**Hand-over after the visit: twin-boom surveillance drone**

The customer watches forests and pipelines with its own crews. It flies every day, mends its own aircraft and pays for every broken one. It wants a fixed-wing, twin-boom pusher drone that carries a downward-looking camera. We plan for 150 a year.

**What it must do**
- Carry a camera of up to 1.5 kg. The camera has four M3 holes on 64 x 94 mm and runs on 14.4 V. All electronics together draw about 30 W.
- Stay up for 1.5 hours, cruise at about 90 km/h and reach 115 km/h.
- Take 3.8 g in gusts.
- Weigh about 12 kg at take-off, because the crew lifts it on to the launcher.

**Where it works**
- There are no airstrips. It leaves from the customer's catapult, which pulls at about 6 g. The catapult's two hooks each take a 14 mm round neck, and their centres are 243 mm apart.
- It must come down in a clearing 50 m across with trees round it, and fly again the same day.
- If control is lost, the propeller must stop and the aircraft must come down by itself.

**Handling**
- Span no more than 2.8 m.
- It travels in a pickup, so no part of the broken-down aircraft may be longer than 1.4 m.
- Two people must be able to change a damaged wing end or tail in 15 minutes with hand tools. The customer wants to buy small pieces, not whole airframes.

**Money**
- Build cost of about €7,000 without the camera.
- No more than €25,000 of tooling before the first delivery.

Processes and suppliers are open.

---

## What the clearing and the catapult ask

I estimate 13.7 kg dry. With 2.1 l of petrol (1.5 kg) that makes 15.2 kg, over the 12 kg wanted, so I size for 15.2 kg.

- **Lift:** 2.5 m x 0.345 m gives 0.86 m². Cruise at 25 m/s needs a lift coefficient of 149 N / (383 Pa x 0.86 m²) = 0.45. At 16 m/s it is 1.1, near the slowest useful speed.
- **Gust:** 15.2 x 9.81 x 3.8 / 2 = 283 N on each half wing.
- **Launch:** about 440 N on each hook.
- **Parachute opening at 32 m/s:** 550 N on each front leg of the bridle, if it fills slowly. Fully open at once it would pull 627 Pa x 7.5 m² x 0.75 = 3.5 kN in all, so this load has to be measured.
- **Tail:** 50 N on each boom.

## Choices that set the layout

| Question | Chosen | Loses, and why |
|---|---|---|
| Power | 56 cm³ petrol two-stroke | Electric: at a lift-to-drag ratio of 8, 149 N / 8 x 25 m/s is 0.47 kW, or about 0.9 kW from the cells at 50%; for 1.5 h that is 1.4 kWh, or 7 kg of cells at 200 Wh/kg |
| Landing | Parachute on to a belly skid | Wheels: from 16 m/s at 0.2 g the roll is 65 m, longer than the clearing |
| Wing joints | Two, 600 mm from the middle | One in the middle: 283 N x 0.625 m = 177 N·m in the joint, against 48 N·m |
| Wing skins | Bent plywood | Moulded glass laminate: seven skins an aircraft are 1,050 lay-ups a year, too much labour for €7,000 |
| Pod | Vacuum-formed halves | Injection moulding: tools for shells over 800 mm long would use up the tooling money |

## A wing that parts at the ailerons

The centre wing is 1,200 mm wide. Each outer panel carries its own aileron and servo, plugs in with a 25 mm square aluminium joiner and is held by one M5 bolt.

- **Joiner:** the outer 650 mm carries 283 N x 650 / 1,250 = 147 N, and 147 N x 325 mm = 48 N·m. Over 985 mm³ that is 49 MPa.
- **Centre spar, 28 mm square with a 1.3 mm wall:** worst at the wing lugs, 283 N x 570 mm = 161 N·m. Over 1,181 mm³ that is 137 MPa, with no help counted from the skins. 6061-T6 yields at about 240 MPa.

The aerofoil is drawn as flats and arcs, so flat sheet can be bent to it.

## Carrying the tail round the propeller

The booms stand 788 mm apart. The 610 mm propeller passes them with 72 mm to spare. Each boom is a bought carbon tube of 61 g inside thin ABS shells. The aluminium tube used at the root would weigh about 180 g at that length, and weight back there costs balance.

A 31.75 mm aluminium spigot plugs each boom into the wing and one clevis pin holds it. At the socket's mouth, 50 N x 752 mm = 38 N·m; over 654 mm³ that is 57 MPa. Two aluminium ribs per boom twist this load into spar and skins.

## Launch and landing loads in a plywood pod

A 14 mm tube crosses the pod through two plywood side plates and ends in the catapult's studs. From hook to plate, 440 N x 49.4 mm = 21.7 N·m; over 167 mm³ that is 130 MPa. The side plates also tie the firewall to the rear frame.

The wing slides forward on two 8 mm pegs into the rear frame and takes two M6 bolts through the front frame. Those bolts pull on the frame's top bar, so a 9 mm doubler backs it.

The 3.1 m canopy lowers the aircraft at about 6.5 m/s (drag coefficient 0.75). If soil, skid and pod give 100 mm, the stop is 211 m/s², or 3.2 kN. A spruce keel spreads it over three frames. That stop also bends wing and booms: 0.24 kg at a boom's end makes 50 N. This has to be worked out from the masses before the drop tests.

## An engine on soft rubber

The engine gives 4.2 kW and 130 N of static thrust. It stands on four bobbins, which thrust squeezes by 130 / (4 x 65) = 0.5 mm. Soft rubber should keep sway and roll below idle. Other resonances are estimated at 2,800 to 4,300 rpm, under a 4,900 rpm cruise, so the throttle must not dwell there, and its settings have to skip the band that an engine run finds.

## Moving the surfaces

All levers match their 24 mm servo arms. Need at 32 m/s (627 Pa), with a hinge-moment coefficient of 0.3:

| Surface | Need, N·m | Servo rated / peak, N·m |
|---|---|---|
| Aileron, 575 x 86 | 0.80 | 1.0 / 1.96 |
| Elevator, 657 x 55 | 0.37 | 1.0 / 1.96 |
| Rudder, 315 x 62 | 0.23 | 0.24 / 0.47 |

The rudder's margin is the thinnest: 0.01 N·m on an assumed coefficient, so it isn't shown. It needs a stronger servo or a measured hinge moment. Nylon pin hinges sit in spruce spars and blocks, and at the rudders in printed bosses. A fourth large servo turns the parachute latch. The keeper's hooks take the cord's pull, so to open it the servo overcomes mainly friction.

## Pieces without expensive tools

| Family | Material | Process | What it asks of the shape |
|---|---|---|---|
| Wing and tailplane skins, 0.6 and 0.4 mm | plywood | laser, bent hot | bends in one direction only |
| Frames, most ribs | plywood | laser | slots and notches that locate |
| Pod halves, hump, boom shells | ABS | vacuum forming | draft, open halves |
| Fins, boom ends, wing tips, fairings, hood | PA12 | powder printing | ways out for powder |
| Longerons, stringers, hinge spars | spruce | sawn strip | constant section |
| Spar, joiners, spigots, sockets | aluminium 6061-T6 | sawn tube, drilled | constant section |
| Boom ribs, lugs, tangs | aluminium 6061-T6 | laser | flat |
| Skid | HDPE | sawn strip | screwed on, replaceable |

Engine, propeller, servos, tank, batteries, radios and parachute are bought.

## Leads that part with the airframe

Keyed plugs mate blind as each panel or boom slides home. Their contacts float 0.6 mm, so the joints carry the load and the plugs don't. Tail leads run inside the booms. Fuel hose and leads cross the firewall in grommets.

The ignition has its own battery. Loss of control power cuts the spark, and a watchdog on that battery opens the latch one second after the autopilot's pulses stop. Through a transistor of its own it also cuts the spark once five pulses are missing: 5 x 20 ms = 0.1 s, which leaves 0.9 s before the latch opens. Without this a hung autopilot would leave the engine driving the propeller as the canopy opens.

## Building and mending

1. Slot the pod's frame together, close the shells round it and fit most of the equipment through the bay.
2. Bond the boom sockets into the centre wing in the common jig, close the wing and bolt it on, then fit hood, rims and engine.
3. Pin the spigots in the common jig and bond the tail to them there, then pin the tail to the centre wing.
4. Add outer panels, propeller and parachute.

In the field, a wing end is one bolt and the tail is two pins. A spare must fit any aircraft, so sockets and tails have to be bonded in one common jig, paid from the tooling money. The model's order has no jig yet: it bonds each tail to its own aircraft. The wing and tail servos come out on screwed hatches or from under the fin shoes.

## Against the brief

| Target | Verdict |
|---|---|
| Camera 1.5 kg, M3 on 64 x 94 | met: holes at 2 x 32 and 2 x 47 mm, 14.4 V from the battery; 1.5 kg at touchdown to be tested |
| 12 kg at take-off | **missed**: about 15.2 kg; I ask the customer whether two people may lift that and whether it leaves the catapult at well over 16 m/s |
| 1.5 h | to be tested; the fuel allows 1.4 l/h, and 216 Wh runs 30 W for 7 h |
| 90 and 115 km/h | to be tested |
| 3.8 g; 6 g launch | to be tested; spar and launch bar have margin, the bonds are unproven |
| Hooks: 14 mm necks, 243 mm | met: 14 mm, and 2 x 121.5 = 243 mm |
| Span 2.8 m | met: 2.5 m |
| Broken down 1.4 m | met: 1.2 m |
| 50 m clearing, same-day flight | to be tested, with drop tests; drift is height x wind / 6.5 m/s, so opening height and wind limit have to be set first |
| Flies every day | **missed** in rain, which enters the nose bay |
| Loss of control | **missed** until the watchdog's firmware is written; the whole is then to be tested, first whether a hung autopilot's pulses do stop, and whether the propeller stands still before the canopy opens |
| 15-minute change | to be tested |
| Small spares | met once the common jig makes them fit any aircraft: outer panels, booms, tailplane, servos and skid come off singly |
| €7,000 and €25,000 | not costed; sheet, strip, printing and bought units should help, but priced parts, hours for 150 a year and tools have to be added up |

Still open:
- The propeller reaches 113 mm below the skid, so the engine runs only on the catapult or a cradle. It is bolted on so that compression stops it level. If it doesn't always, it needs a parking brake. A label beside the ignition's stop switch says: ignition off whenever the aircraft stands on its skid. I ask the customer whether its crews can work so.
- Balance is far aft: an estimated 45 to 46% of the chord, against a neutral point of 57%, or 52% when the booms bend at 32 m/s. Weighing and flight tests have to confirm the 6% left then, or the booms must be stiffer. A camera under 1.2 kg needs ballast.
- Only the flap of the parachute's bag covers the nose bay, so this is not a rain aircraft. Since the customer flies every day, the bay needs a waterproof cover that the opening parachute throws off, to be proved in the drop tests. It must leave a sheltered inlet, because the pod's cooling air enters there. How the cover holds in the airstream and still lets go has to be worked out, and the model doesn't have it yet.

design.py (build123d, millimetres) builds the pieces and their assembly, and ends with product, the parts list, where each made piece names the folder of its shop programs. Its other words: bodies: what moves as one, the first standing still; joins: how the copies of a body hold; joints: a tree, each at 0 in the pose drawn; loops: pins that close a linkage; cables: drawn only; order: each copy with the way it comes from, and how far; show: about six seconds of the product at work; yearly: how many are made in a year; spec: the ratings, loads, sizes and flows of such a product; drives: what moves each axis; tools: tool points with their payload; balances: it walks, flies, swims or balances. Part 1 of 4:

FILE: design.py
"""Twin-boom pusher drone. X runs along the span to the aircraft's left, Y aft from the wing's leading edge, Z up from the skid."""
import functools
import math
from typing import NamedTuple

from build123d import *


CUT = Mode.SUBTRACT
SIDES = (-1, 1)  # right, left
BOND, SEAM = 0.1, 0.09  # epoxy line, and what each half shell leaves for it
SLIP = 0.15  # on each side, where a laser-cut piece slides onto a spar, tube or strip
CLEAR = {2.2: 2.6, 2.5: 2.7, 3: 3.4, 4: 4.5, 5: 5.5, 6: 6.6}  # holes that screws pass

# Wing
SPAN, CHORD, WING_Z, WING_TILT = 2500, 345, 310, 3.5
UPPER = ((1, 8, 35), (1, 31, 25), (1, 104, 18), (1, 252, 12), (1, 620, 14.85))  # flat, radius, angle: from the leading edge aft
LOWER = ((1, 6, 60), (1, 27, 22), (1, 200, 8))  # flat-bottomed section
SKIN, PRINT_WALL, PRINT_PLAY = 0.6, 0.8, 0.4
NOSE_LAP, STRINGER = 8, 4  # the skins lap on to a rebated leading edge and lie on stringers
PANEL_STRINGERS = ((100, 1), (175, 1), (66, -1), (136, -1), (218, -1))  # y, and upper or lower
CENTRE_STRINGERS = (*PANEL_STRINGERS, (255, 1), (280, -1))
CENTRE_HALF, PANEL_SPAN = 600, 578  # the wing parts at the ailerons' inner ends
PANEL_X, TIP_SPAN = CENTRE_HALF + PANEL_SPAN / 2, SPAN / 2 - CENTRE_HALF - PANEL_SPAN
HUMP_HALF, HUMP_HEIGHT, HUMP_SPREAD, HUMP_START, HUMP_PEAK, HUMP_WALL = 168, 64, 80, 30, 308, 1.1
HUMP_MARKS = [0.6, 5, 10, 16, 26, 40, 60, 80, 100, 120, 145, 175, 205, 235, 260, 280, 295, 307, 317, 325, 333, 341, 348, 356]  # along the skin
RIB, THICK_RIB, RIB_END = 3, 6, 325  # ribs, spars and all else inside the skins
CENTRE_RIBS, PANEL_RIBS = (270, 505), (46, 170)
METAL_RIB, SADDLE_RIB_X, NOSE_BLOCK_END = 2, 72, 22  # boom ribs twist the tail's load into spar and skins, and doubled saddle ribs hand it to the rear lugs
SPAR_Y, SPAR_Z, SPAR, SPAR_WALL = 100, 22, 28, 1.3
JOINER, JOINER_WALL, JOINER_LENGTH, JOINER_REACH, JOINER_BOLT_X, KEY_HOLE = 25, 1.4, 395, 150, 540, 11
PLUG, PLUG_LENGTH = JOINER - 2 * JOINER_WALL - 2 * BOND, 16
SPAR_BLOCK, SPAR_BLOCK_LENGTH = SPAR - 2 * SPAR_WALL - 2 * BOND, 30
WEB, WEB_HEIGHT = 3, 34
REAR_SPAR_Y, REAR_SPAR_Z, REAR_SPAR, REAR_SPAR_HEIGHT, REAR_SPAR_MIDDLE = 232, 15, 6, 18, 26
DOWEL_AT, DOWEL_HOLE, LEAD_AT, LEAD_D, HOSE_AT = (216, 16), 6.1, (130, 23), 14, (52, 22)
LEAD_IN, LEAD_IN_LENGTH, FLOAT = 3, 8, 0.6  # taper a side on joiners and spigots, and the float of the contacts that mate behind them
LUG_X, LUG, LUG_WIDTH, LUG_PITCH = 55, 8, 20, 44
WING_PEG, WING_PEG_LENGTH, WING_PEG_HOLE, WING_PEG_SINK, LUG_GAP = 8, 20, 8.1, 11, 2  # the rear lugs' pegs slide forward into the rear frame, which the lugs stand clear of
TANG_X, TANG, TANG_WIDTH, TANG_EYE, TANG_EYE_AT, BOLSTER_HALF = 42, 4, 18, 8, (-34, -10), 14  # the bridle's front legs
WELL = (SADDLE_RIB_X - THICK_RIB, NOSE_BLOCK_END, 246)  # opening over the pod: half width, front, rear
PROBE_X, PROBE_REACH, PROBE_END, PROBE_D, PROBE_WALL, SLEEVE_D, PROBE_PLATE_Y = 442, 84, -54, 6, 1, 9, 30
PITOT_D, PITOT_WALL, PITOT_END, PROBE_BUSH, NIPPLE_AT, NIPPLE = 2, 0.3, -64, 5, -46, 10  # the pitot tube and the static nipple inside the wing
STATIC_AT, STATIC_D, PITOT_HOLE = PROBE_REACH - 6 * PROBE_D, 1, 2.1  # four static holes

# Control surfaces, their hinges and linkages
FLAP_SKIN, FLAP_SPAR, FLAP_EDGE, FLAP_END_GAP = 0.4, 12, 0.45, 1.5
HINGE_GAP, HINGE_D, HINGE_REACH, HINGE_BLOCK, APEX = 1, 4.8, 24, 14, 0.5
ARM, ARM_Z, HORN, HORN_X, HORN_SLOT = 24, 3, 2, 16, 34
BALL_HEIGHT, SHORT_LINK, LONG_LINK, SOCKET_LENGTH = 7, 72, 122, 20
HATCH, HATCH_RIB, HATCH_FRAME, HATCH_OPENING = 2, 8, 6, (28, -40, 20)  # opening: half width, front, rear, from the servo's shaft
HATCH_SCREWS = [(x, y) for x in (-35, 35) for y in (-32, 12)]
SERVO_POST, PILOT, WOOD_PILOT, SERVO_PLUG = 8, 1.7, 1.5, (6, 20, 8)


class Flap(NamedTuple):
    span: float
    chord: float
    half: float  # half thickness at the hinge
    bevel: float
    droop: float  # of its middle plane against the fixed surface's datum
    lip: float  # where the upper skin begins
    hinge: tuple  # y, z in the fixed surface
    spar: float  # thickness of the fixed spar that carries the hinges
    hinges: tuple
    ribs: tuple


class Servo(NamedTuple):
    back: float  # case behind and ahead of the shaft
    front: float
    width: float
    height: float
    ear_z: float  # underside of the mounting ears
    ear: float
    ear_length: float
    holes: tuple


AILERON = Flap(PANEL_SPAN - 2 * FLAP_END_GAP, 86, 11.8, 32, 7.4, 3.2, (260, 11.9), 6, (-240, -80, 80, 240), (-286, -160, 160, 286))
PANEL_END, AILERON_SERVO_Y = AILERON.hinge[0] - HINGE_GAP, AILERON.hinge[0] - SHORT_LINK
STANDARD = Servo(10, 30.5, 20, 36, -10, 2.5, 7, tuple((x, y) for x in (-13.75, 34.25) for y in (-5, 5)))  # standard servo case, holes on 48 x 10
SMALL = Servo(8, 25, 15, 28, -8, 2, 6, tuple((x, y) for x in (-11.5, 28.5) for y in (-4, 4)))  # mini servo case, holes on 40 x 8

# Booms and tail
BOOM_X, BOOM_Z, BOOM_START, BOOM_END, BOOM_ROOT_D, BOOM_TAIL_D, BOOM_WALL = 394, 296, 398, 1070, 68, 43, 0.5
SPIGOT_D, SPIGOT_WALL, SPIGOT_START, SPIGOT_END = 31.75, 0.9, 270, 480  # 1 1/4 inch tube at each boom's root
TUBE_D, TUBE_WALL, TUBE_START, TUBE_END = 33, 0.5, 410, 1175  # carbon tube inside each boom
SOCKET_D, SOCKET_WALL, SOCKET_START, COLLAR, PIN_Y, PIN_D, PIN_HOLE = 34, 1, 246, 8, 362, 6, 6.1
SOCKET_END, BOOM_RING_Y, SOCKET_PLATES, SOCKET_TAB = BOOM_START - COLLAR, 735, (253, 384), 12
BOOM_PLUG_Y, SEAM_STRIP, SEAM_STRIP_STARTS = SPIGOT_START - LEAD_IN_LENGTH, (6, 320, BOOM_WALL), (410, 737)  # strips behind the shells' seams
BOOM_RIB_GAP, FAIRING_D, FAIRING_WALL, PIN_HALF = 22, 72, 1.2, 35.5
BOOM_RIBS = [BOOM_X + side * (BOOM_RIB_GAP + METAL_RIB / 2) for side in SIDES]
FAIRING_TIP, CUFF_Y, CUFF_WALL = 219, 335, 3  # the fairings are thicker where they stand free of the wing
NOTCH_HALF, UPPER_NOTCH_Y, LOWER_NOTCH_Y = BOOM_RIB_GAP + METAL_RIB + 0.3, 262, 176
TAIL_Y, TAIL_HALF, TAIL_SKIN, TAIL_HINGE = 1075, 330, 0.4, 215
TAIL_TILT, TAIL_PIVOT = 5, 90  # nose up, which trims the aircraft from 16 to 32 m/s within 4 degrees of elevator
TAIL = ((1, 4, 55), (1, 25, 22), (1, 150, 13), (84, 500, 6))
TAIL_END, ELEVATOR_SERVO_Y, RUDDER_SERVO_Y = TAIL_HINGE - HINGE_GAP, TAIL_HINGE - LONG_LINK, TAIL_HINGE - SHORT_LINK
TAIL_SPAR_Y, TAIL_SPAR_D, TAIL_SPAR_WALL, TAIL_SPAR_HALF, TAIL_SCREW_X, TAIL_SCREW_HOLE = 36, 12, 0.8, 369, 352, 4.2
TAIL_PLUG_D, TAIL_PLUG_HALF, TAIL_SEAT, TAIL_PEG_Y, TAIL_PEG_D = 10, TAIL_SPAR_HALF - TAIL_SCREW_X, 10, 180, 5.6
TAIL_RIBS, TAIL_LAP, TAIL_STRINGER, TAIL_STRINGER_Y = (46, 190, TAIL_HALF - RIB / 2), 6, 3, 124
ELEVATOR = Flap(2 * (TAIL_HALF - FLAP_END_GAP), 55, 6.6, 22, 0, 2.6, (TAIL_HINGE, 0), 4, (-285, -95, 95, 285), (-327, -170, 170, 327))
FIN_ROWS = ((-98, 100, 9), (0, 51, 11.5), (227, 87, 8.5))  # height, leading edge, half thickness
FIN_SHAPE = ((0.03, 0.43), (0.1, 0.73), (0.25, 0.96), (0.42, 1), (0.65, 0.92))
FIN_EDGE, FIN_JOINT, FIN_LAP, FIN_BLEND, FIN_WEB_Y, FOOT_WALL, SHOE_Z, SHOE_SCREWS = 5.5, 28, 6, 5, 138, 1.3, -62, (107, 178)
RUDDER_CHORD, RUDDER_FOOT, RUDDER_HINGES, RUDDER_SERVO_Z = 62, -88, (-42, 70, 190), -60

# Pod
NOSE_Y, NOSE_Z, POD_HALF, BELLY_Z, CROWN_Z, POD_WALL, POD_DRAFT = -455, 126, 121, 8, 333, 1.6, 3
TAPER_Y, HEEL_Y, POD_END, END_HALF, END_BELLY_Z = 160, 220, 356, 90, 42
BAY_HALF, BAY_FRONT, BAY_ROUND, BAY_END, SADDLE, SADDLE_GAP = 82, -439, 149, -16, 5, 0.4
HOOD_FRONT, HOOD_END, HOOD_FOOT, HOOD_RISE, HOOD_SLOPE, RIM_WIDTH, RIM_LIP, RIM_SLOPE = -76, 36, 254, 24, 17, 12, 2, 22
RIM_SCREW_X, RIM_SCREW_Y, RIM_WALLS, RIM_BOSS, RIM_BOSS_D = BAY_HALF + 6, (-282, -86), (1.6, 1.75), 3.4, 6
BEAD_D, BEAD_Y, BEAD_ANGLE = 4, 0, 42  # beads stiffen the hood's roof and sides
PEG_Y, PEG_ANGLE, PEG_BOSS, PEG_D, PEG_NECK, PEG_BORE, PEG_HEIGHT, PEG_FLANGE = -49, 39, 11, 12, 7, 4.3, 5.5, 1.25
FRAME, FIREWALL, FIREWALL_TOP, NOSE_FRAME_Y, FLOOR_FRAME_Y, SILL_Z = 6, 9, 287, -341, -219, 80  # frames, shelves and equipment in the pod
DOUBLER, BOLT_EDGE = 9, 15  # on the front frame's top bar, and what the bars leave under the wing's bolts and pegs
LONGERON, LONGERON_FRONT, LOWER_RAIL, UPPER_RAIL = 10, -398, (46, 66), (64, 130)  # x, top
SHELF, TRAY, PAD, STRAP = 3, 2, 4, 1.2
SIDE_PLATE, SIDE_PLATE_TOP, FRAME_TAB, FIREWALL_TABS = 6, 282, (262, 280), ((218, 238), (250, 270))  # the side plates tie the firewall's top to the rear frame and the longerons
SIDE_PLATE_X = UPPER_RAIL[0] + (LONGERON + SIDE_PLATE) / 2 + BOND
LAUNCH_AT, LAUNCH_BAR, LAUNCH_WALL, LAUNCH_HALF, LAUNCH_HOLE = (248, 222), 14, 1.5, 117, 14.5  # the catapult's arms take the studs beside the pod, level with the centre of gravity
STUD_SHANK, STUD_NECK, STUD_D, STUD_FLANGE = 16, 9, 20, 3
KEEL_HALF, KEEL_TOP, SKID_HALF, SKID_Y = 18, 24, 22, (-162, HEEL_Y)
KEEL_Y, SKID_SCREWS = (FLOOR_FRAME_Y - FRAME, HEEL_Y), [(x, y) for y in (-150, -35, 80, 195) for x in (-9, 9)]
SKID_PILOT, SKID_RAKE, SKID_HOLE, SKID_SINK, DRAIN_D, DRAIN_AT = 2, 55, 3.4, 7, 5, (7, HEEL_Y + 6)  # the rear frame dams spilt fuel, and it drains behind the skid
CAMERA_Y, WINDOW_D, WINDOW_Z, DAMPER, DAMPER_D = -283, 56, 15, 8, 15
CAMERA, LENS_D, CAMERA_FLANGE, CAMERA_PLATE = (110, 80, 50), 76, 3, 3
CAMERA_SCREWS, DAMPERS = ([(side * x, y) for side in SIDES for y in (-47, 47)] for x in (32, LOWER_RAIL[0]))
TRAY_Y, TRAY_HALF = (FLOOR_FRAME_Y + 2, 0), 55
TRAY_SCREWS = [(x * LOWER_RAIL[0], y) for x in SIDES for y in (-205, -14)]
BOARD_Y, BOARD, BOARD_SIZE, BOARD_LIFT = -158, 1.6, (104, 116), 6
BOARD_HOLES = [(x, y) for x in (-33, 33) for y in (-27, 43)]
BOARD_ROWS, SERVO_PORTS = (29, 10, -9), (29.5, 40)  # a converter in each row feeds a standard servo and a small one
BOARD_PORTS = {"battery": (-22, -48), "camera": (-35, -37), "ignition in": (-3, -52), "ignition out": (9, -41), "latch": (43, -45), "autopilot": (-8, 45),
               **dict(zip(("right aileron", "right rudder", "left aileron", "left rudder", "elevator", "throttle"), ((x, y) for y in BOARD_ROWS for x in SERVO_PORTS)))}
BATTERY, BATTERY_Y, SPARK_PACK, SPARK_PACK_AT, PACK_STOP = (114, 72, 57), -385, (50, 72, 15), (29, -386), (20, 6, 8)
TANK, TANK_Y, TANK_STRAPS, TANK_SHELF_Y, SHELF_EAR = (110, 195, 105), 122, (45, 175), (8, 236), (100, 12)
TANK_STOP, TANK_STOP_HALF, TANK_PORTS = 15, 35, {"feed": (-8, 56), "fill": (8, 56), "vent": (0, 69)}
FITTING_D, FUEL_FITTINGS = 8, ((62, 175), (62, 88))  # filler and vent in the firewall
LINER_Y, LINER_HALF, LINER_DEPTH, LINER_WALL = (-318, -8), 73, 40, 1
LINER_SCREWS = [(x * UPPER_RAIL[0], y) for x in SIDES for y in (-270, -55)]
DECK_Y, DECK_SCREWS = (-428, -318), [(x * UPPER_RAIL[0], y) for x in SIDES for y in (-358, -330)]
LATCH_AT, LATCH_LIFT, LATCH_OPEN, CORD_HOLE, SWITCHES = (-30, -336), 9, 150, (-10, -362), (-125, -95)
CAM, CAM_RADII, CAM_FINGER, CAM_RAMP, KEEPER_CHEEK = 4, (ARM, 29), 55, 2, (3.5, 7.5)
SWITCH_CASE, SWITCH_D, SWITCH_BUSH, SWITCH_HOLE = (28, 17, 18), 12, 10, 12.5  # standard-size toggle switch with an M12 x 1 bush
CHARGE_AT, CHARGE_D, IGNITION_CASE = (47, -336), 12, (74, 44, 22)
REAR_TANG_SCREWS, REAR_TANG_EYE = (250, 270), 297  # heights on the firewall

# Engine: sizes from its mounting face, on the crankshaft's axis
THRUST_Z, SPACER, BOBBIN, BOBBIN_D, MOUNT_PLATE = 192, 55, 15, 20, 6  # soft rubber bobbins put the engine's sway and roll under its idle, and its other resonances under its cruising speed
MOUNT_HOLES = [(x, z) for x in (-39, 39) for z in (-33.5, 33.5)]  # the engine's mount, four M5 on 78 x 67
ENGINE_Y = POD_END + FIREWALL + SPACER + BOBBIN
CYLINDER_Y, PORT_Z, PORT_X, PORT_BOLT, HEAD_Z, HUB_Y = 85, 53, 52, 15.5, 114, 160
SHIELD, CARB_LENGTH, CARB_SPIGOT, THROTTLE_X, LEVER_Z, SILENCER = 1.5, 59, 20, -95, 23, 45
GASKET, PULSE_D, PULSE_AT = 0.5, 2.5, (8, -9)  # the crankcase's pulse passes gaskets and shield to the carburettor's pump
CARB_FACE = -PORT_X - SHIELD - 2 * GASKET
CARB_END = CARB_FACE - CARB_LENGTH
PROP_D, PROP_HUB, PROP_ANGLE, PROP_BOLTS, PROP_WASHER = 610, 24, 7, 29, 5
GROMMET_HOLE, GROMMET_BORE, GROMMET_D, GROMMET_LIP = 14, 10, 17, 2
BRACKET_X, BRACKET, BRACKET_HALF, BRACKET_SCREWS = -66, 3, 12, (-16, -30)

WING = Pos(0, 0, WING_Z) * Rot(-WING_TILT, 0, 0)
TAIL_SET = Pos(0, TAIL_PIVOT, 0) * Rot(-TAIL_TILT, 0, 0) * Pos(0, -TAIL_PIVOT, 0)
TAILPLANE = Pos(0, TAIL_Y, BOOM_Z) * TAIL_SET
RIM = Pos(0, BAY_FRONT, NOSE_Z) * Rot(RIM_SLOPE, 0, 0)
HOOD = Pos(0, HOOD_FRONT, HOOD_FOOT) * Rot(HOOD_SLOPE, 0, 0)
ENGINE = Pos(0, ENGINE_Y, THRUST_Z)
FIREWALL_PLANE = Plane.XZ.offset(-POD_END - FIREWALL)
NOSE_FRAME_PLANE, FLOOR_FRAME_PLANE = Plane.XZ.offset(-NOSE_FRAME_Y), Plane.XZ.offset(-FLOOR_FRAME_Y)
LUGS = ((SPAR_Y - SPAR / 2, SPAR_Z), (REAR_SPAR_Y + REAR_SPAR + LUG, REAR_SPAR_Z))  # rear face, upper hole
FRONT_FRAME_PLANE = Plane(WING * Plane.XZ.offset(LUG - LUGS[0][0]).location)
DOUBLER_PLANE = FRONT_FRAME_PLANE.offset(FRAME)
REAR_FRAME_PLANE = Plane(WING * Plane.XZ.offset(LUG + LUG_GAP - LUGS[1][0]).location)
THROTTLE_SKEW = math.degrees(math.asin((BRACKET_X - THROTTLE_X) / LONG_LINK))
THROTTLE_SERVO_Y = ENGINE_Y + CYLINDER_Y - LONG_LINK * math.cos(math.radians(THROTTLE_SKEW))
BRACKET_Z = THRUST_Z + LEVER_Z - ARM_Z + SMALL.ear_z


def sin(degrees):
    return math.sin(math.radians(degrees))


def cos(degrees):
    return math.cos(math.radians(degrees))


def tan(degrees):
    return math.tan(math.radians(degrees))


def spot(place, x=0, y=0, z=0):
    """Where a point of a placed piece lies."""
    return (place * Pos(x, y, z)).position


def way(place, x, y, z):
    """Where a direction of a placed piece points."""
    return spot(place, x, y, z) - spot(place)


def facing(origin, direction):
    return Plane(origin, z_dir=direction).location


def in_wing(y, z):
    return tuple(spot(WING.inverse(), 0, y, z))[1:]


# Features, for use inside BuildPart

def block(x, y, z, mode=Mode.ADD):
    with Locations((min(x), min(y), min(z))):
        Box(abs(x[1] - x[0]), abs(y[1] - y[0]), abs(z[1] - z[0]), align=(Align.MIN,) * 3, mode=mode)


def boss(d, start, end, mode=Mode.ADD):
    run = Vector(end) - Vector(start)
    with Locations(facing(start, run)):
        Cylinder(d / 2, run.length, align=(Align.CENTER, Align.CENTER, Align.MIN), mode=mode)


def bore(d, start, end):
    boss(d, start, end, CUT)


def turned(*profile, mode=Mode.ADD):
    """Revolves (radius, z) points about Z."""
    with BuildSketch(Plane.XZ) as half:
        Polygon(*profile, align=None)
    revolve(half.sketch, Axis.Z, mode=mode)


def spanwise(sketch, x0, x1, mode=Mode.ADD):
    """Extrudes a sketch in (y, z) from x0 to x1."""
    extrude(Plane.YZ.offset(x0) * sketch, x1 - x0, dir=(1, 0, 0), mode=mode)


# Features, for use inside BuildSketch

def pane(x, y, radius=0, mode=Mode.ADD):
    with Locations((sum(x) / 2, sum(y) / 2)):
        size = abs(x[1] - x[0]), abs(y[1] - y[0])
        RectangleRounded(*size, radius, mode=mode) if radius else Rectangle(*size, mode=mode)


def holes(d, *centres):
    with Locations(*centres):
        Circle(d / 2, mode=CUT)


def polygon(*points):
    with BuildSketch() as outline:
        Polygon(*points, align=None)
    return outline.sketch


# Aerofoils: flats and tangent arcs, as the skins are bent

def surface(steps, end, inset=0.0, side=1, lift=0.0):
    """One side of an aerofoil, inset from the outside: its flats as two points and its arcs as three. The last flat runs to end."""
    at, heading, runs = Vector(0, 0), 90, []
    inward = lambda h: Vector(sin(h), -cos(h))
    for flat, radius, angle in (*steps, (None, 0, 0)):
        after = at + Vector(cos(heading), sin(heading)) * (flat or (end - at.X) / cos(heading))
        runs.append([at + inward(heading) * inset, after + inward(heading) * inset])
        if radius:
            centre = after + inward(heading) * radius
            runs.append([centre - inward(heading - angle * k / 2) * (radius - inset) for k in range(3)])
            heading -= angle
            at = centre - inward(heading) * radius
    return [[Vector(p.X, lift + side * p.Y) for p in run] for run in runs]


def edges_of(runs):
    return [Edge.make_line(*run) if len(run) == 2 else Edge.make_three_point_arc(*run) for run in runs]


def between(first, second):
    """The face between two such lines."""
    ends = [(first[0][0], second[0][0]), (first[-1][-1], second[-1][-1])]
    face = Face(Wire(edges_of(first) + edges_of(second) + [Edge.make_line(a, b) for a, b in ends if (a - b).length > 1e-6]))
    return face if face.normal_at().Z > 0 else -face


EDGE_Z = surface(LOWER, CHORD)[-1][-1].Y  # the leading edge above the flat bottom
TAIL_THICK = surface(TAIL, TAIL_END)[5][-1].Y  # half the tailplane's thickness


def wing_foil(inset=0.0, end=CHORD):
    return between(surface(UPPER, end, inset, 1, EDGE_Z), surface(LOWER, end, inset, -1, EDGE_Z))


def tail_foil(inset=0.0, end=TAIL_END):
    return between(surface(TAIL, end, inset), surface(TAIL, end, inset, -1))


def skin_section(steps, end, thickness, side=1, lift=0.0, spare=0.0):
    """A skin begins behind the first bend, which is the leading edge's own."""
    return between(surface(steps, end, -spare, side, lift)[2:], surface(steps, end, thickness + spare, side, lift)[2:])


def under_skin(steps, y, thickness, side=1, lift=0.0):
    """The point of the bond line at y, and the way aft along it."""
    edge = next(e for e in edges_of(surface(steps, CHORD, thickness + BOND, side, lift)) if (e @ 1).X > y)
    point = edge.find_intersection_points(Axis((y, -100, 0), (0, 1, 0)))[0]
    return point, edge.tangent_at(point)


def stringer_seat(size, side, point, aft):
    """A stringer's middle in the section, with Y toward its skin."""
    return Pos(point) * Rot(0, 0, math.degrees(math.atan2(aft.Y, aft.X)) + 90 - 90 * side) * Pos(0, -size / 2)


WING_SEATS = [stringer_seat(STRINGER, side, *under_skin(UPPER if side > 0 else LOWER, y, SKIN, side, EDGE_Z)) for y, side in CENTRE_STRINGERS]
PANEL_SEATS = WING_SEATS[:len(PANEL_STRINGERS)]
TAIL_SEATS = [stringer_seat(TAIL_STRINGER, side, *under_skin(TAIL, TAIL_STRINGER_Y, TAIL_SKIN, side)) for side in SIDES]


def notches(size, seats):
    with Locations(*seats):
        Rectangle(size + 2 * SLIP, size + 2 * BOND, mode=CUT)


def leading_edge(foil, lap, *skins):
    """The nose of an aerofoil, rebated for its skins."""
    with BuildSketch() as nose:
        add(foil)
        pane((0, lap), (-50, 50), mode=Mode.INTERSECT)
        add(list(skins), mode=CUT)
    return nose.sketch


def wing_nose():
    return leading_edge(wing_foil(), NOSE_LAP, skin_section(UPPER, CHORD, SKIN, 1, EDGE_Z, BOND), skin_section(LOWER, CHORD, SKIN, -1, EDGE_Z, BOND))


def tail_nose():
    return leading_edge(tail_foil(), TAIL_LAP, *(skin_section(TAIL, TAIL_END, TAIL_SKIN, side, 0, BOND) for side in SIDES))


# Wing skins

def make_centre_lower_skin():
    with BuildPart() as skin:
        spanwise(skin_section(LOWER, CHORD, SKIN, -1, EDGE_Z), -CENTRE_HALF, CENTRE_HALF)
        block((-WELL[0], WELL[0]), WELL[1:], (-1, 2), CUT)
        for side in SIDES:
            block((side * BOOM_X - NOTCH_HALF, side * BOOM_X + NOTCH_HALF), (LOWER_NOTCH_Y, CHORD + 1), (-1, 2), CUT)
            bore(KEY_HOLE, (side * JOINER_BOLT_X, SPAR_Y, -1), (side * JOINER_BOLT_X, SPAR_Y, 2))
    return skin.part


def centre_upper_skin(side):
    with BuildPart() as skin:
        spanwise(skin_section(UPPER, CHORD, SKIN, 1, EDGE_Z), *sorted((side * HUMP_HALF, side * CENTRE_HALF)))
        block((side * BOOM_X - NOTCH_HALF, side * BOOM_X + NOTCH_HALF), (UPPER_NOTCH_Y, CHORD + 1), (-1, 30), CUT)
    return skin.part


def make_right_centre_skin():
    return centre_upper_skin(-1)


def make_left_centre_skin():
    return centre_upper_skin(1)


def hump_line(x):
    """The upper skin's inside at x, raised by a bell across the span that grows aft and falls to the trailing edge."""
    edge = math.exp(-(HUMP_HALF / HUMP_SPREAD) ** 2)
    bell = max(0, math.exp(-(x / HUMP_SPREAD) ** 2) - edge) / (1 - edge)
    line, points = Wire(edges_of(surface(UPPER, CHORD, SKIN, 1, EDGE_Z)[2:])), []
    for mark in HUMP_MARKS:
        p = line.position_at(min(mark / line.length, 1))
        grow = max(0, (p.X - HUMP_START) / (HUMP_PEAK - HUMP_START)) ** 2
        fall = min(1, max(0, (p.X - HUMP_PEAK + 8) / (CHORD - HUMP_PEAK + 6)))
        points.append(Vector(p.X, p.Y + HUMP_HEIGHT * bell * grow * (1 - fall * fall * (3 - 2 * fall)) + BOND * fall))
    return points


def hump_section(x):
    inside = hump_line(x)
    along = [*((after - before).normalized() for before, after in zip([inside[0], *inside], inside[1:])), Vector(1, 0)]
    outside = [p + Vector(-t.Y, t.X) * HUMP_WALL for p, t in zip(inside, along)]
    outside[0] = inside[0] + Vector(0, HUMP_WALL / along[0].X)  # trimmed upright
    inner, outer = (Edge.make_spline(points, parameters=HUMP_MARKS) for points in (inside, outside))
    return Plane.YZ.offset(x) * Wire([inner, Edge.make_line(inside[-1], outside[-1]), outer, Edge.make_line(outside[0], inside[0])])


def make_hump():
    with BuildPart() as hump:
        add(Solid.make_loft([hump_section((HUMP_HALF - BOND) * k / 8) for k in range(-8, 9)]))
    return hump.part


def hatch_opening(y, z):
    """The opening and screw holes for a servo hatch whose shaft lies at y, in a skin at height z."""
    block((-HATCH_OPENING[0], HATCH_OPENING[0]), (y + HATCH_OPENING[1], y + HATCH_OPENING[2]), (z - 2, z + 2), CUT)
    for x, along in HATCH_SCREWS:
        bore(CLEAR[2.2], (x, y + along, z - 2), (x, y + along, z + 2))


def make_panel_upper_skin():
    with BuildPart() as skin:
        spanwise(skin_section(UPPER, PANEL_END, SKIN, 1, EDGE_Z), -PANEL_SPAN / 2, PANEL_SPAN / 2)
    return skin.part


def make_panel_lower_skin():
    with BuildPart() as skin:
        spanwise(skin_section(LOWER, PANEL_END, SKIN, -1, EDGE_Z), -PANEL_SPAN / 2, PANEL_SPAN / 2)
        hatch_opening(AILERON_SERVO_Y, 0)
    return skin.part


def make_left_wing_tip():
    wall = PRINT_WALL + 0.1
    with BuildPart() as tip:
        spanwise(wing_foil(), 0, TIP_SPAN)
        spanwise(wing_foil(wall, RIB_END), wall, TIP_SPAN - wall, CUT)
        block((-1, 2), (145, 200), (8, 28), CUT)
        block((-THICK_RIB, wall), (SPAR_Y - JOINER / 2 + BOND, SPAR_Y + JOINER / 2 - BOND), (SPAR_Z - JOINER / 2 + BOND, SPAR_Z + JOINER / 2 - BOND))
        block((-THICK_RIB, 2), (SPAR_Y - 10, SPAR_Y + 10), (SPAR_Z - 10, SPAR_Z + 10), CUT)
        boss(DOWEL_HOLE - PRINT_PLAY, (-THICK_RIB, *DOWEL_AT), (wall, *DOWEL_AT))
    return tip.part


def make_right_wing_tip():
    with BuildPart() as tip:
        mirror(make_left_wing_tip(), Plane.YZ)
    return tip.part


# Wing structure

def make_centre_leading_edge():
    with BuildPart() as strip:
        spanwise(wing_nose(), -CENTRE_HALF, CENTRE_HALF)
        bore(SLEEVE_D + 2 * BOND, (PROBE_X, -1, EDGE_Z), (PROBE_X, NOSE_LAP, EDGE_Z))
    return strip.part


def make_panel_leading_edge():
    with BuildPart() as strip:
        spanwise(wing_nose(), -PANEL_SPAN / 2, PANEL_SPAN / 2)
    return strip.part


def stringer(size, length):
    with BuildPart() as strip:
        Box(size, size, length)
    return strip.part


INNER_BAY = (HUMP_HALF + THICK_RIB / 2 + BOND, BOOM_RIBS[0] - METAL_RIB / 2 - BOND)  # the stringers' ends set the boom ribs on the spar
OUTER_BAY = (BOOM_RIBS[1] + METAL_RIB / 2 + BOND, CENTRE_HALF - THICK_RIB - BOND)


def make_inner_stringer():
    return stringer(STRINGER, INNER_BAY[1] - INNER_BAY[0])


def make_outer_stringer():
    return stringer(STRINGER, OUTER_BAY[1] - OUTER_BAY[0])


def make_panel_stringer():
    return stringer(STRINGER, PANEL_SPAN)


def rib_web(end, windows=True):
    """A wing rib's outline with its lightening and cable holes."""
    with BuildSketch() as rib:
        add(wing_foil(SKIN + BOND, RIB_END))
        pane((NOSE_LAP + BOND, end), (0, 50), mode=Mode.INTERSECT)
        holes(LEAD_D + 2 * BOND, LEAD_AT)
        if windows:
            pane((42, 76), (11, 31), 8, CUT)
            pane((144, 204), (8, 27), 8, CUT)
            holes(DOWEL_HOLE, DOWEL_AT)
        else:
            holes(LEAD_D, HOSE_AT)
    return rib.sketch


def spar_holes():
    with Locations((SPAR_Y, SPAR_Z)):
        Rectangle(SPAR + 2 * SLIP, SPAR + 2 * SLIP, mode=CUT)
    with Locations((REAR_SPAR_Y + REAR_SPAR / 2, REAR_SPAR_Z)):
        Rectangle(REAR_SPAR + 2 * SLIP, REAR_SPAR_HEIGHT + 2 * SLIP, mode=CUT)


def make_centre_rib():
    with BuildPart() as rib:
        with BuildSketch():
            add(rib_web(RIB_END))
            spar_holes()
            notches(STRINGER, WING_SEATS)
        extrude(amount=RIB)
    return rib.part


def make_joint_rib():
    with BuildPart() as rib:
        with BuildSketch():
            add(rib_web(RIB_END))
            spar_holes()
        extrude(amount=THICK_RIB)
    return rib.part


BOOM_LOBE = ((178, 5), (205, -17), (243, -20), (300, -19), (387, -13), (387, 13), (300, 15), (262, 15), (243, 4))  # about the boom's axis


def make_boom_rib():
    with BuildPart() as rib:
        with BuildSketch():
            add(rib_web(RIB_END))
            Polygon(*(in_wing(y, BOOM_Z + z) for y, z in BOOM_LOBE), align=None)
            holes(CLEAR[PIN_D], in_wing(PIN_Y, BOOM_Z))
            with Locations(*(in_wing(y - THICK_RIB / 2, BOOM_Z) for y in SOCKET_PLATES)):
                Rectangle(THICK_RIB + 2 * SLIP, SOCKET_TAB + 2 * SLIP, rotation=WING_TILT, mode=CUT)
            spar_holes()
        extrude(amount=METAL_RIB)
    return rib.part


def spar_collar():
    with BuildSketch() as collar:
        RectangleRounded(SPAR + 13, SPAR + 13, 5)
        Rectangle(SPAR + 2 * SLIP, SPAR + 2 * SLIP, mode=CUT)
    return collar.sketch


def make_rib_collar():
    """Widens a boom rib's bond on the spar."""
    with BuildPart() as collar:
        extrude(spar_collar(), THICK_RIB)
    return collar.part


def make_bridle_tang():
    """Goes round the spar, so that a front leg of the bridle pulls in its plane."""
    eye = Vector(TANG_EYE_AT)
    with BuildPart() as tang:
        with BuildSketch():
            SlotCenterPoint(eye * 0.75, eye, TANG_WIDTH)
            pane((-SPAR / 2 - SLIP, SPAR), (-SPAR, SPAR), mode=CUT)
            add(spar_collar())
            holes(TANG_EYE, eye)
        extrude(amount=TANG)
    return tang.part


def make_saddle_rib():
    with BuildPart() as rib:
        with BuildSketch():
            add(rib_web(RIB_END, windows=False))
            spar_holes()
        extrude(amount=THICK_RIB)
    return rib.part


def nose_block_section():
    with BuildSketch() as filler:
        add(wing_foil(SKIN + 1.5 * BOND, RIB_END))
        pane((NOSE_LAP + BOND, NOSE_BLOCK_END), (0, 50), mode=Mode.INTERSECT)
    return filler.sketch


NOSE_BLOCK_HALF = WELL[0] - BOND


def make_nose_block():
    """Backs the wing's nose where the parachute's bridle is drawn round it."""
    with BuildPart() as filler:
        spanwise(nose_block_section(), -NOSE_BLOCK_HALF, NOSE_BLOCK_HALF)
    return filler.part


def panel_rib(thickness):
    half = JOINER / 2
    with BuildPart() as rib:
        with BuildSketch():
            add(rib_web(PANEL_END - AILERON.spar - BOND))
            pane((SPAR_Y - half, SPAR_Y + half), (SPAR_Z - half - SLIP, SPAR_Z + half + SLIP), mode=CUT)
            for side in SIDES:
                pane((SPAR_Y + side * (half - SLIP), SPAR_Y + side * (half + WEB + SLIP)), (SPAR_Z - WEB_HEIGHT / 2 - SLIP, SPAR_Z + WEB_HEIGHT / 2 + SLIP), mode=CUT)
            notches(STRINGER, PANEL_SEATS)
        extrude(amount=thickness)
    return rib.part


def make_panel_rib():
    return panel_rib(RIB)


def make_panel_end_rib():
    return panel_rib(THICK_RIB)


def make_spar_web():
    with BuildPart() as web:
        with BuildSketch():
            Rectangle(PANEL_SPAN, WEB_HEIGHT)
        extrude(amount=WEB)
    return web.part


def make_rear_spar():
    with BuildPart() as spar:
        with BuildSketch():
            Rectangle(2 * CENTRE_HALF, REAR_SPAR_HEIGHT)
            Rectangle(2 * NOSE_BLOCK_HALF, REAR_SPAR_MIDDLE)  # its shoulders set the saddle ribs
            holes(CLEAR[5], (-LUG_X, 0), (LUG_X, 0))
        extrude(amount=REAR_SPAR)
    return spar.part


def square_tube(size, wall):
    with BuildSketch() as tube:
        Rectangle(size, size)
        Rectangle(size - 2 * wall, size - 2 * wall, mode=CUT)
    return tube.sketch


def make_centre_spar():
    with BuildPart() as spar:
        spanwise(square_tube(SPAR, SPAR_WALL), -CENTRE_HALF, CENTRE_HALF)
        for side in SIDES:
            bore(CLEAR[5], (side * LUG_X, -SPAR, 0), (side * LUG_X, SPAR, 0))
            bore(CLEAR[5], (side * JOINER_BOLT_X, 0, -SPAR), (side * JOINER_BOLT_X, 0, 0))
    return spar.part


def make_spar_block():
    """Fills the spar where a lug's screw clamps it."""
    with BuildPart() as filler:
        Box(SPAR_BLOCK_LENGTH, SPAR_BLOCK, SPAR_BLOCK)
        Hole(CLEAR[5] / 2)
    return filler.part


JOINER_START = CENTRE_HALF - JOINER_REACH - JOINER_BOLT_X  # from its bolt


def make_joiner():
    with BuildPart() as joiner:
        spanwise(square_tube(JOINER, JOINER_WALL), JOINER_START, JOINER_START + JOINER_LENGTH)
        bore(CLEAR[5], (0, 0, -JOINER), (0, 0, 0))
    return joiner.part


def make_joiner_nose():
    """Leads the joiner into the spar. Its shoulder is on Z = 0."""
    with BuildPart() as nose:
        for z, size in ((0, JOINER - BOND), (LEAD_IN_LENGTH, JOINER - 2 * LEAD_IN)):
            with BuildSketch(Plane.XY.offset(z)):
                RectangleRounded(size, size, 0.5)
        loft()
        with BuildSketch():
            Rectangle(PLUG, PLUG)
        extrude(amount=-LEAD_IN_LENGTH)
        chamfer(nose.edges().group_by(Axis.Z)[0], 0.5)
        with BuildSketch():
            RectangleRounded(JOINER - 2 * LEAD_IN - 2, JOINER - 2 * LEAD_IN - 2, 2)
        extrude(amount=LEAD_IN_LENGTH, both=True, mode=CUT)
    return nose.part


def make_joiner_nut():
    with BuildPart() as nut:
        Box(PLUG_LENGTH, PLUG, PLUG)
        Hole(2.5)
    return nut.part


def lug(lower_hole):
    with BuildPart() as part:
        with BuildSketch():
            SlotCenterPoint((0, -LUG_PITCH / 2), (0, 0), LUG_WIDTH)
            holes(5, (0, 0))
            holes(lower_hole, (0, -LUG_PITCH))
        extrude(amount=LUG)
    return part.part


def make_wing_lug():
    return lug(6)


def make_peg_lug():
    return lug(WING_PEG_HOLE)


def fixed_section(flap, front, rear):
    """The room between the skins ahead of a control surface, about the hinge line."""
    y, z = flap.hinge
    top = (lambda at: under_skin(UPPER, y + at, SKIN, 1, EDGE_Z)[0].Y - z) if flap is AILERON else (lambda at: under_skin(TAIL, y + at, TAIL_SKIN)[0].Y)
    bottom = (lambda at: SKIN + BOND - z) if flap is AILERON else (lambda at: -top(at))
    return [(front, bottom(front)), (rear, bottom(rear)), (rear, top(rear)), (front, top(front))]


def hinge_spar_section(flap):
    return fixed_section(flap, -HINGE_GAP - flap.spar, -HINGE_GAP)


def fixed_block_section(flap):
    return fixed_section(flap, -HINGE_REACH, -HINGE_GAP - flap.spar - BOND)


def hinge_block(section):
    """Seats the rest of a pin hinge's shank, and ties it to both skins."""
    with BuildPart() as seat:
        spanwise(polygon(*section), -HINGE_BLOCK / 2, HINGE_BLOCK / 2)
        bore(HINGE_D, (0, -HINGE_REACH, 0), (0, HINGE_REACH, 0))
    return seat.part


def make_panel_hinge_block():
    return hinge_block(fixed_block_section(AILERON))


def make_tail_hinge_block():
    return hinge_block(fixed_block_section(ELEVATOR))


def hinge_spar(flap):
    with BuildPart() as spar:
        spanwise(polygon(*hinge_spar_section(flap)), -flap.span / 2 - FLAP_END_GAP, flap.span / 2 + FLAP_END_GAP)
        for x in flap.hinges:
            bore(HINGE_D, (x, -HINGE_REACH, 0), (x, 0, 0))
    return spar.part


def make_panel_hinge_spar():
    return hinge_spar(AILERON)


def make_tail_hinge_spar():
    return hinge_spar(ELEVATOR)


def make_probe_plate():
    with BuildPart() as plate:
        with BuildSketch():
            pane((BOOM_X + BOOM_RIB_GAP + METAL_RIB + BOND - PROBE_X, CENTRE_RIBS[-1] - RIB / 2 - BOND - PROBE_X), (-9, 19))
            holes(SLEEVE_D + 2 * SLIP, (0, 0))
        extrude(amount=THICK_RIB)
    return plate.part


SLEEVE_END, SLEEVE_NOSE, SLEEVE_BORE = -PROBE_PLATE_Y - 10, 20, PROBE_D + BOND
SLEEVE_SHANK = [(SLEEVE_D / 2 - 0.5, SLEEVE_END), (SLEEVE_D / 2, SLEEVE_END + 0.5), (SLEEVE_D / 2, BOND), (8, BOND)]
SLEEVE_CONE = [(8, 4), (4.5, SLEEVE_NOSE)]


def make_probe_sleeve():
    with BuildPart() as sleeve:
        turned((SLEEVE_BORE / 2, SLEEVE_END), *SLEEVE_SHANK, *SLEEVE_CONE, (SLEEVE_BORE / 2, SLEEVE_NOSE))
    return sleeve.part


STATIC_HOLES = [((PROBE_D / 2 * cos(a), PROBE_D / 2 * sin(a), STATIC_AT), (0, 0, STATIC_AT)) for a in range(45, 360, 90)]


def make_probe():
    """The room between it and the pitot tube takes the static pressure."""
    with BuildPart() as probe:
        boss(PROBE_D, (0, 0, PROBE_END), (0, 0, PROBE_REACH))
        bore(PROBE_D - 2 * PROBE_WALL, (0, 0, PROBE_END), (0, 0, PROBE_REACH))
        for outside, middle in STATIC_HOLES:
            bore(STATIC_D, outside, middle)
        bore(PITOT_HOLE, (0, PROBE_D, NIPPLE_AT), (0, 0, NIPPLE_AT))
    return probe.part


BUSH_D = PROBE_D - 2 * PROBE_WALL - BOND


def make_probe_bush():
    return sleeve(BUSH_D, PITOT_HOLE, PROBE_BUSH)


def make_pitot_tube():
    return sleeve(PITOT_D, PITOT_D - 2 * PITOT_WALL, PROBE_REACH - PITOT_END)


def make_static_nipple():
    return sleeve(PITOT_D, PITOT_D - 2 * PITOT_WALL, NIPPLE)


# Ailerons and elevator: Y runs aft from the hinge line along the middle plane

def flap_slope(flap):
    return math.degrees(math.atan((flap.half - FLAP_EDGE) / flap.chord))


def flap_inside(flap, y):
    """Half the room between the skins, less the bond line."""
    return FLAP_EDGE + (flap.chord - y) * tan(flap_slope(flap)) - FLAP_SKIN / cos(flap_slope(flap)) - BOND


def flap_shoulder(flap):
    return round(APEX + (flap_inside(flap, 4) - 1) * tan(flap.bevel), 1)


def flap_spar_section(flap):
    half = [(APEX, 1), (flap_shoulder(flap), flap_inside(flap, flap_shoulder(flap))), (FLAP_SPAR, flap_inside(flap, FLAP_SPAR))]
    return [(y, -z) for y, z in half] + half[::-1]


def flap_spar(flap):
    with BuildPart() as spar:
        spanwise(polygon(*flap_spar_section(flap)), -flap.span / 2, flap.span / 2)
        for x in flap.hinges:
            bore(HINGE_D, (x, 0, 0), (x, HINGE_REACH, 0))
    return spar.part


def flap_skin(flap, upper):
    """Flat, with its trailing edge on Y = 0."""
    width = (flap.chord - (flap.lip if upper else flap_shoulder(flap))) / cos(flap_slope(flap))
    with BuildPart() as skin:
        with BuildSketch():
            pane((-flap.span / 2, flap.span / 2), (-width, 0))
            if not upper:
                pane((HORN_X - HORN / 2 - BOND, HORN_X + HORN / 2 + BOND), (-width, HORN_SLOT - flap.chord), mode=CUT)
        extrude(amount=FLAP_SKIN)
    return skin.part


def flap_skin_place(flap, side):
    return Pos(0, flap.chord, side * FLAP_EDGE) * Rot(-side * flap_slope(flap), 0, 0) * Pos(0, 0, -FLAP_SKIN * (side > 0))


def moving_section(flap, rear):
    front = FLAP_SPAR + BOND
    return [(front, -flap_inside(flap, front)), (rear, -flap_inside(flap, rear)), (rear, flap_inside(flap, rear)), (front, flap_inside(flap, front))]


def flap_core(flap):
    return polygon(*moving_section(flap, flap.chord - 7))


def flap_rib(flap):
    with BuildPart() as rib:
        extrude(flap_core(flap), RIB)
    return rib.part


def horn(flap):
    eye, root = Vector(ARM * sin(flap.droop), -ARM * cos(flap.droop)), HORN_SLOT - 2
    with BuildPart() as part:
        with BuildSketch():
            add(flap_core(flap))
            Polygon((FLAP_SPAR + BOND, 0), (FLAP_SPAR + BOND, -flap.half - 0.5), eye + Vector(-2.6, 3.6), eye + Vector(2.6, -3.6), (root, -flap_inside(flap, root) - 2), (root, 0), align=None)
            with Locations(eye):
                Circle(4.5)
            holes(3.2, eye)
        extrude(amount=HORN)
    return part.part


def make_aileron_spar():
    return flap_spar(AILERON)


def make_aileron_upper_skin():
    return flap_skin(AILERON, True)


def make_aileron_lower_skin():
    return flap_skin(AILERON, False)


def make_aileron_rib():
    return flap_rib(AILERON)


def make_aileron_hinge_block():
    return hinge_block(moving_section(AILERON, HINGE_REACH))


def make_aileron_horn():
    return horn(AILERON)


def make_elevator_spar():
    return flap_spar(ELEVATOR)


def make_elevator_upper_skin():
    return flap_skin(ELEVATOR, True)


def make_elevator_lower_skin():
    return flap_skin(ELEVATOR, False)


def make_elevator_rib():
    return flap_rib(ELEVATOR)


def make_elevator_hinge_block():
    return hinge_block(moving_section(ELEVATOR, HINGE_REACH))


def make_elevator_horn():
    return horn(ELEVATOR)


# A servo lies on its side on a hatch, whose origin is under its shaft on the skin's outside
HATCH_SERVO = Plane((HORN_X - HORN / 2 - ARM_Z, 0, STANDARD.width / 2), x_dir=(0, -1, 0), z_dir=(1, 0, 0)).location


def make_servo_hatch():
    half, front, rear = HATCH_OPENING
    ear_x = spot(HATCH_SERVO, z=STANDARD.ear_z).X
    with BuildPart() as hatch:
        with BuildSketch():
            pane((-half - 12, half + 12), (front - 4, rear + 4), 5)
            pane((HORN_X - 2, HORN_X + 2), (-13, 13), 1, CUT)
            holes(CLEAR[2.2], *HATCH_SCREWS)
        extrude(amount=-HATCH)
        for ends in ((-STANDARD.front - 0.3, -STANDARD.front - 8), (STANDARD.back + 0.3, STANDARD.back + 8)):
            block((ear_x - SERVO_POST, ear_x), ends, (0, STANDARD.width))
        for ends in ((front + PRINT_PLAY, front + 2), (rear - PRINT_PLAY, rear - 2.5)):  # ribs, which also locate it in its opening
            block((PRINT_PLAY - half, half - PRINT_PLAY), ends, (0, HATCH_RIB))
        for at in STANDARD.holes:
            bore(PILOT, spot(HATCH_SERVO, *at, STANDARD.ear_z), spot(HATCH_SERVO, *at, STANDARD.ear_z - SERVO_POST))
    return hatch.part


def make_hatch_frame():
    half, front, rear = HATCH_OPENING
    with BuildPart() as frame:
        with BuildSketch():
            pane((RIB / 2 + BOND - PANEL_RIBS[0], PANEL_RIBS[0] - RIB / 2 - BOND), (front - 6, rear + 6))
            pane((-half, half), (front, rear), mode=CUT)
            holes(PILOT, *HATCH_SCREWS)
        extrude(amount=HATCH_FRAME)
    return frame.part


# Booms: Y as on the aircraft, about the boom's axis

def boom_radius(y):
    return (BOOM_ROOT_D + (BOOM_TAIL_D - BOOM_ROOT_D) * (y - BOOM_START) / (BOOM_END - BOOM_START)) / 2


def boom_section(y, inset=0.0, skirt=0.0):
    """Half the boom at y, which reaches past the middle by skirt."""
    r = boom_radius(y) - inset
    corners = [Vector(-r, y, 0), *(Vector(side * (r + 0.1 * skirt), y, -skirt) for side in SIDES if skirt), Vector(r, y, 0)]
    return Wire([Edge.make_three_point_arc(corners[-1], (0, y, r), corners[0]), *(Edge.make_line(a, b) for a, b in zip(corners, corners[1:]))])


def make_boom_shell():
    front, rear = BOOM_START + BOND, BOOM_END - BOND
    with BuildPart() as shell:
        with BuildSketch():
            Polygon(*((boom_radius(y) - inset, y) for y, inset in ((front, 0), (rear, 0), (rear, BOOM_WALL), (front, BOOM_WALL))), align=None)
        revolve(axis=Axis((0, 0, 0), (0, -1, 0)), revolution_arc=180)
        split(bisect_by=Plane.XY.offset(SEAM))
    return shell.part


def pinned_tube(d, wall, start, end):
    with BuildPart() as tube:
        boss(d, (0, start, 0), (0, end, 0))
        bore(d - 2 * wall, (0, start, 0), (0, end, 0))
        bore(PIN_HOLE, (-d, PIN_Y, 0), (d, PIN_Y, 0))
    return tube.part


def make_boom_spigot():
    return pinned_tube(SPIGOT_D, SPIGOT_WALL, SPIGOT_START, SPIGOT_END)

def make_spigot_nose():
    """Leads the spigot into its socket, and holds the boom's plug. Z runs aft."""
    rim, shank, seat, length = SPIGOT_D / 2 - BOND / 2, SPIGOT_D / 2 - SPIGOT_WALL - BOND, LEAD_D / 2 + BOND, LEAD_IN_LENGTH
    with BuildPart() as nose:
        turned((seat + 0.5, 0), (rim - LEAD_IN, 0), (rim, length), (shank, length), (shank, 2 * length - 0.5), (shank - 0.5, 2 * length), (shank - 1.4, 2 * length), (shank - 1.4, length - 1),
               (rim - LEAD_IN - 1, 1.5), (seat + 1.2, 1.5), (seat + 1.2, length), (seat, length), (seat, 0.5))
    return nose.part


def make_seam_strip():
    with BuildPart() as strip:
        block((-SEAM_STRIP[0] / 2, SEAM_STRIP[0] / 2), (0, SEAM_STRIP[1]), (0, SEAM_STRIP[2]))
    return strip.part


def make_boom_socket():
    return pinned_tube(SOCKET_D, SOCKET_WALL, SOCKET_START, SOCKET_END)


def make_socket_plate():
    with BuildPart() as plate:
        with BuildSketch():
            RectangleRounded(2 * (BOOM_RIB_GAP - BOND), 43, 6)
            Rectangle(2 * (BOOM_RIB_GAP + METAL_RIB - BOND), SOCKET_TAB)
            holes(SOCKET_D + 2 * SLIP, (0, 0))
        extrude(amount=THICK_RIB)
    return plate.part


def make_boom_ring():
    with BuildPart() as ring:
        with BuildSketch():
            Circle(round(boom_radius(BOOM_RING_Y) - BOOM_WALL - BOND, 1))
            holes(TUBE_D + 2 * SLIP, (0, 0))
        extrude(amount=RIB)
    return ring.part


def make_boom_collar():
    hub, rim, seat = SPIGOT_D / 2 + BOND, BOOM_ROOT_D / 2 + 0.5, boom_radius(BOOM_START + 10) - BOOM_WALL - BOND
    with BuildPart() as collar:
        turned((hub + 0.5, 0), (rim, 0), (rim, COLLAR), (seat + 0.18, COLLAR), (seat, COLLAR + 10), (seat - 1.5, COLLAR + 10), (seat - 1.5, 2), (hub + 1.5, 2), (hub + 1.5, COLLAR + 10), (hub, COLLAR + 10), (hub, 0.5))
    return collar.part


def fairing_body(inset):
    r = FAIRING_D / 2 - inset
    with BuildPart() as body:
        with BuildSketch():
            with BuildLine():
                nose = Spline((0, 125 + inset), (0.62 * r, 152), (r, 230), tangents=((1, 0.3), (0, 1)))
                side = Spline(nose @ 1, (BOOM_ROOT_D / 2 - inset, SOCKET_END - BOND + inset), tangents=((0, 1), (-0.025, 1)))
                Polyline(side @ 1, (0, (side @ 1).Y), nose @ 0)
            make_face()
        revolve(axis=Axis.Y)
    return Pos(0, 0, BOOM_Z) * body.part


def boom_fairing(upper):
    """The half above or below the wing, whose trailing edge it carries on."""
    top = surface(UPPER, CHORD + BOND, -BOND, 1, EDGE_Z)
    with BuildSketch(Plane.YZ) as room:
        if upper:
            Polygon((170, 30), (CHORD + 2 * BOND, 1), (420, 1), (420, 80), (170, 80), align=None)
            add(between(top, [[Vector(-BOND, -1), Vector(CHORD + 2 * BOND, -1)]]), mode=CUT)
        else:
            Polygon((100, -BOND), (CHORD + 0.3, -BOND), (CHORD + 0.3, 1 - BOND), (420, 1 - BOND), (420, -60), (100, -60), align=None)
    with BuildPart() as hollow:
        add(fairing_body(FAIRING_WALL))
        split(bisect_by=Plane.XZ.offset(-CUFF_Y))
    with BuildPart() as half:
        add(fairing_body(0))
        add(hollow.part, mode=CUT)
        boss(BOOM_ROOT_D - 2 * CUFF_WALL, (0, CUFF_Y, BOOM_Z), (0, SOCKET_END, BOOM_Z), CUT)
        extrude(WING * room.sketch, 50, both=True, mode=Mode.INTERSECT)
        if upper:
            split(bisect_by=Plane.XZ.offset(-FAIRING_TIP), keep=Keep.BOTTOM)  # a blunt tip
            for side in SIDES:
                boss(12, (side * NOTCH_HALF, PIN_Y, BOOM_Z), (side * PIN_HALF, PIN_Y, BOOM_Z))
            bore(CLEAR[PIN_D], (-50, PIN_Y, BOOM_Z), (50, PIN_Y, BOOM_Z))
    return half.part


def make_upper_fairing():
    return boom_fairing(True)


def make_lower_fairing():
    return boom_fairing(False)


# Tail: Y runs aft from the tailplane's leading edge

def make_tail_upper_skin():
    with BuildPart() as skin:
        spanwise(skin_section(TAIL, TAIL_END, TAIL_SKIN), -TAIL_HALF, TAIL_HALF)
    return skin.part


def make_tail_lower_skin():
    with BuildPart() as skin:
        spanwise(skin_section(TAIL, TAIL_END, TAIL_SKIN, -1), -TAIL_HALF, TAIL_HALF)
        hatch_opening(ELEVATOR_SERVO_Y, -TAIL_THICK)
    return skin.part


def make_tail_rib():
    with BuildPart() as rib:
        with BuildSketch():
            add(tail_foil(TAIL_SKIN + BOND))
            pane((TAIL_LAP + BOND, TAIL_END - ELEVATOR.spar - BOND), (-20, 20), mode=Mode.INTERSECT)
            notches(TAIL_STRINGER, TAIL_SEATS)
            pane((128, 171), (-7, 7), 5, CUT)
            pane((48, 119), (-7, 7), 5, CUT)
            holes(TAIL_SPAR_D + 2 * SLIP, (TAIL_SPAR_Y, 0))
            holes(TAIL_PEG_D + PRINT_PLAY, (TAIL_PEG_Y, 0))
        extrude(amount=RIB)
    return rib.part


def make_tail_leading_edge():
    with BuildPart() as strip:
        spanwise(tail_nose(), -TAIL_HALF, TAIL_HALF)
    return strip.part


def make_tail_stringer():
    return stringer(TAIL_STRINGER, 2 * TAIL_HALF)


def make_tail_spar():
    with BuildPart() as spar:
        boss(TAIL_SPAR_D, (-TAIL_SPAR_HALF, 0, 0), (TAIL_SPAR_HALF, 0, 0))
        bore(TAIL_SPAR_D - 2 * TAIL_SPAR_WALL, (-TAIL_SPAR_HALF, 0, 0), (TAIL_SPAR_HALF, 0, 0))
        for side in SIDES:
            bore(TAIL_SCREW_HOLE, (side * TAIL_SCREW_X, 0, -10), (side * TAIL_SCREW_X, 0, 10))
    return spar.part


def make_tail_spar_plug():
    """Fills the spar where a tail screw clamps it."""
    with BuildPart() as plug:
        boss(TAIL_PLUG_D, (-TAIL_PLUG_HALF, 0, 0), (TAIL_PLUG_HALF, 0, 0))
        Hole(TAIL_SCREW_HOLE / 2)
    return plug.part


def fin_section(z, inset):
    low, high = FIN_ROWS[:2] if z < 0 else FIN_ROWS[1:]
    _, front, half = (a + (b - a) * (z - low[0]) / (high[0] - low[0]) for a, b in zip(low, high))
    front, rear = front + 1.3 * inset, TAIL_END - inset
    side = [(share * (half - inset), front + along * (rear - front), z) for along, share in FIN_SHAPE] + [(FIN_EDGE - inset, rear, z)]
    points = [Vector(-x, y, z) for x, y, z in side[::-1]] + [Vector(0, front, z)] + [Vector(p) for p in side]
    marks = [along ** 0.6 for along, _ in FIN_SHAPE] + [1]
    outline = Edge.make_spline(points, parameters=[-m for m in marks[::-1]] + [0] + marks)
    return Wire([outline.trim(0, 0.5), outline.trim(0.5, 1), Edge.make_line(points[-1], points[0])])


def fin_blade(heights, inset=0.0):
    return Solid.make_loft([fin_section(z, inset) for z in heights], ruled=True)


def boom_tail(hollow=False):
    """The boom's closing taper, or the room in it: two lands for the tube and a stop behind it."""
    r, land, end, start = BOOM_TAIL_D / 2, TUBE_D / 2 + BOND, TUBE_END - TAIL_Y + BOND, BOOM_END - TAIL_Y
    seat = r - BOOM_WALL - BOND
    with BuildPart() as body:
        with BuildSketch():
            if hollow:
                Polygon((0, start - 11), (land + 0.8, start - 11), (land, start - 9), (land, start + 2), (r - 1, start + 5), (r - 2, 60), (r - 2.9, 82), (land, 85), (land, end), (land - 1.5, end), (land - 1.5, 135), (11.4, 168), (5, 196), (0, 196), align=None)
            else:
                with BuildLine():
                    taper = Spline((r, start), (r - 1.1, 60), (18.2, 110), (12.5, 168), (3, 208))
                    Polyline(taper @ 1, (0, 208), (0, start - 10), (seat, start - 10), (seat, start), taper @ 0)
                make_face()
        revolve(axis=Axis.Y)
    return body.part


RUDDER_SERVO = Plane((0, RUDDER_SERVO_Y, RUDDER_SERVO_Z), x_dir=(0, -1, 0), z_dir=(0, 0, -1)).location


def fin_room(heights, wall, hinges):
    """The hollow in the fin, less its web and the hinges' bosses."""
    with BuildPart() as room:
        add(fin_blade(heights, wall))
        block((-15, 15), (FIN_WEB_Y, FIN_WEB_Y + wall), (FIN_JOINT, FIN_ROWS[2][0]), CUT)
        for z in hinges:
            block((-15, 15), (TAIL_END - 12, TAIL_END), (z - 4, z + 4), CUT)
    return room.part
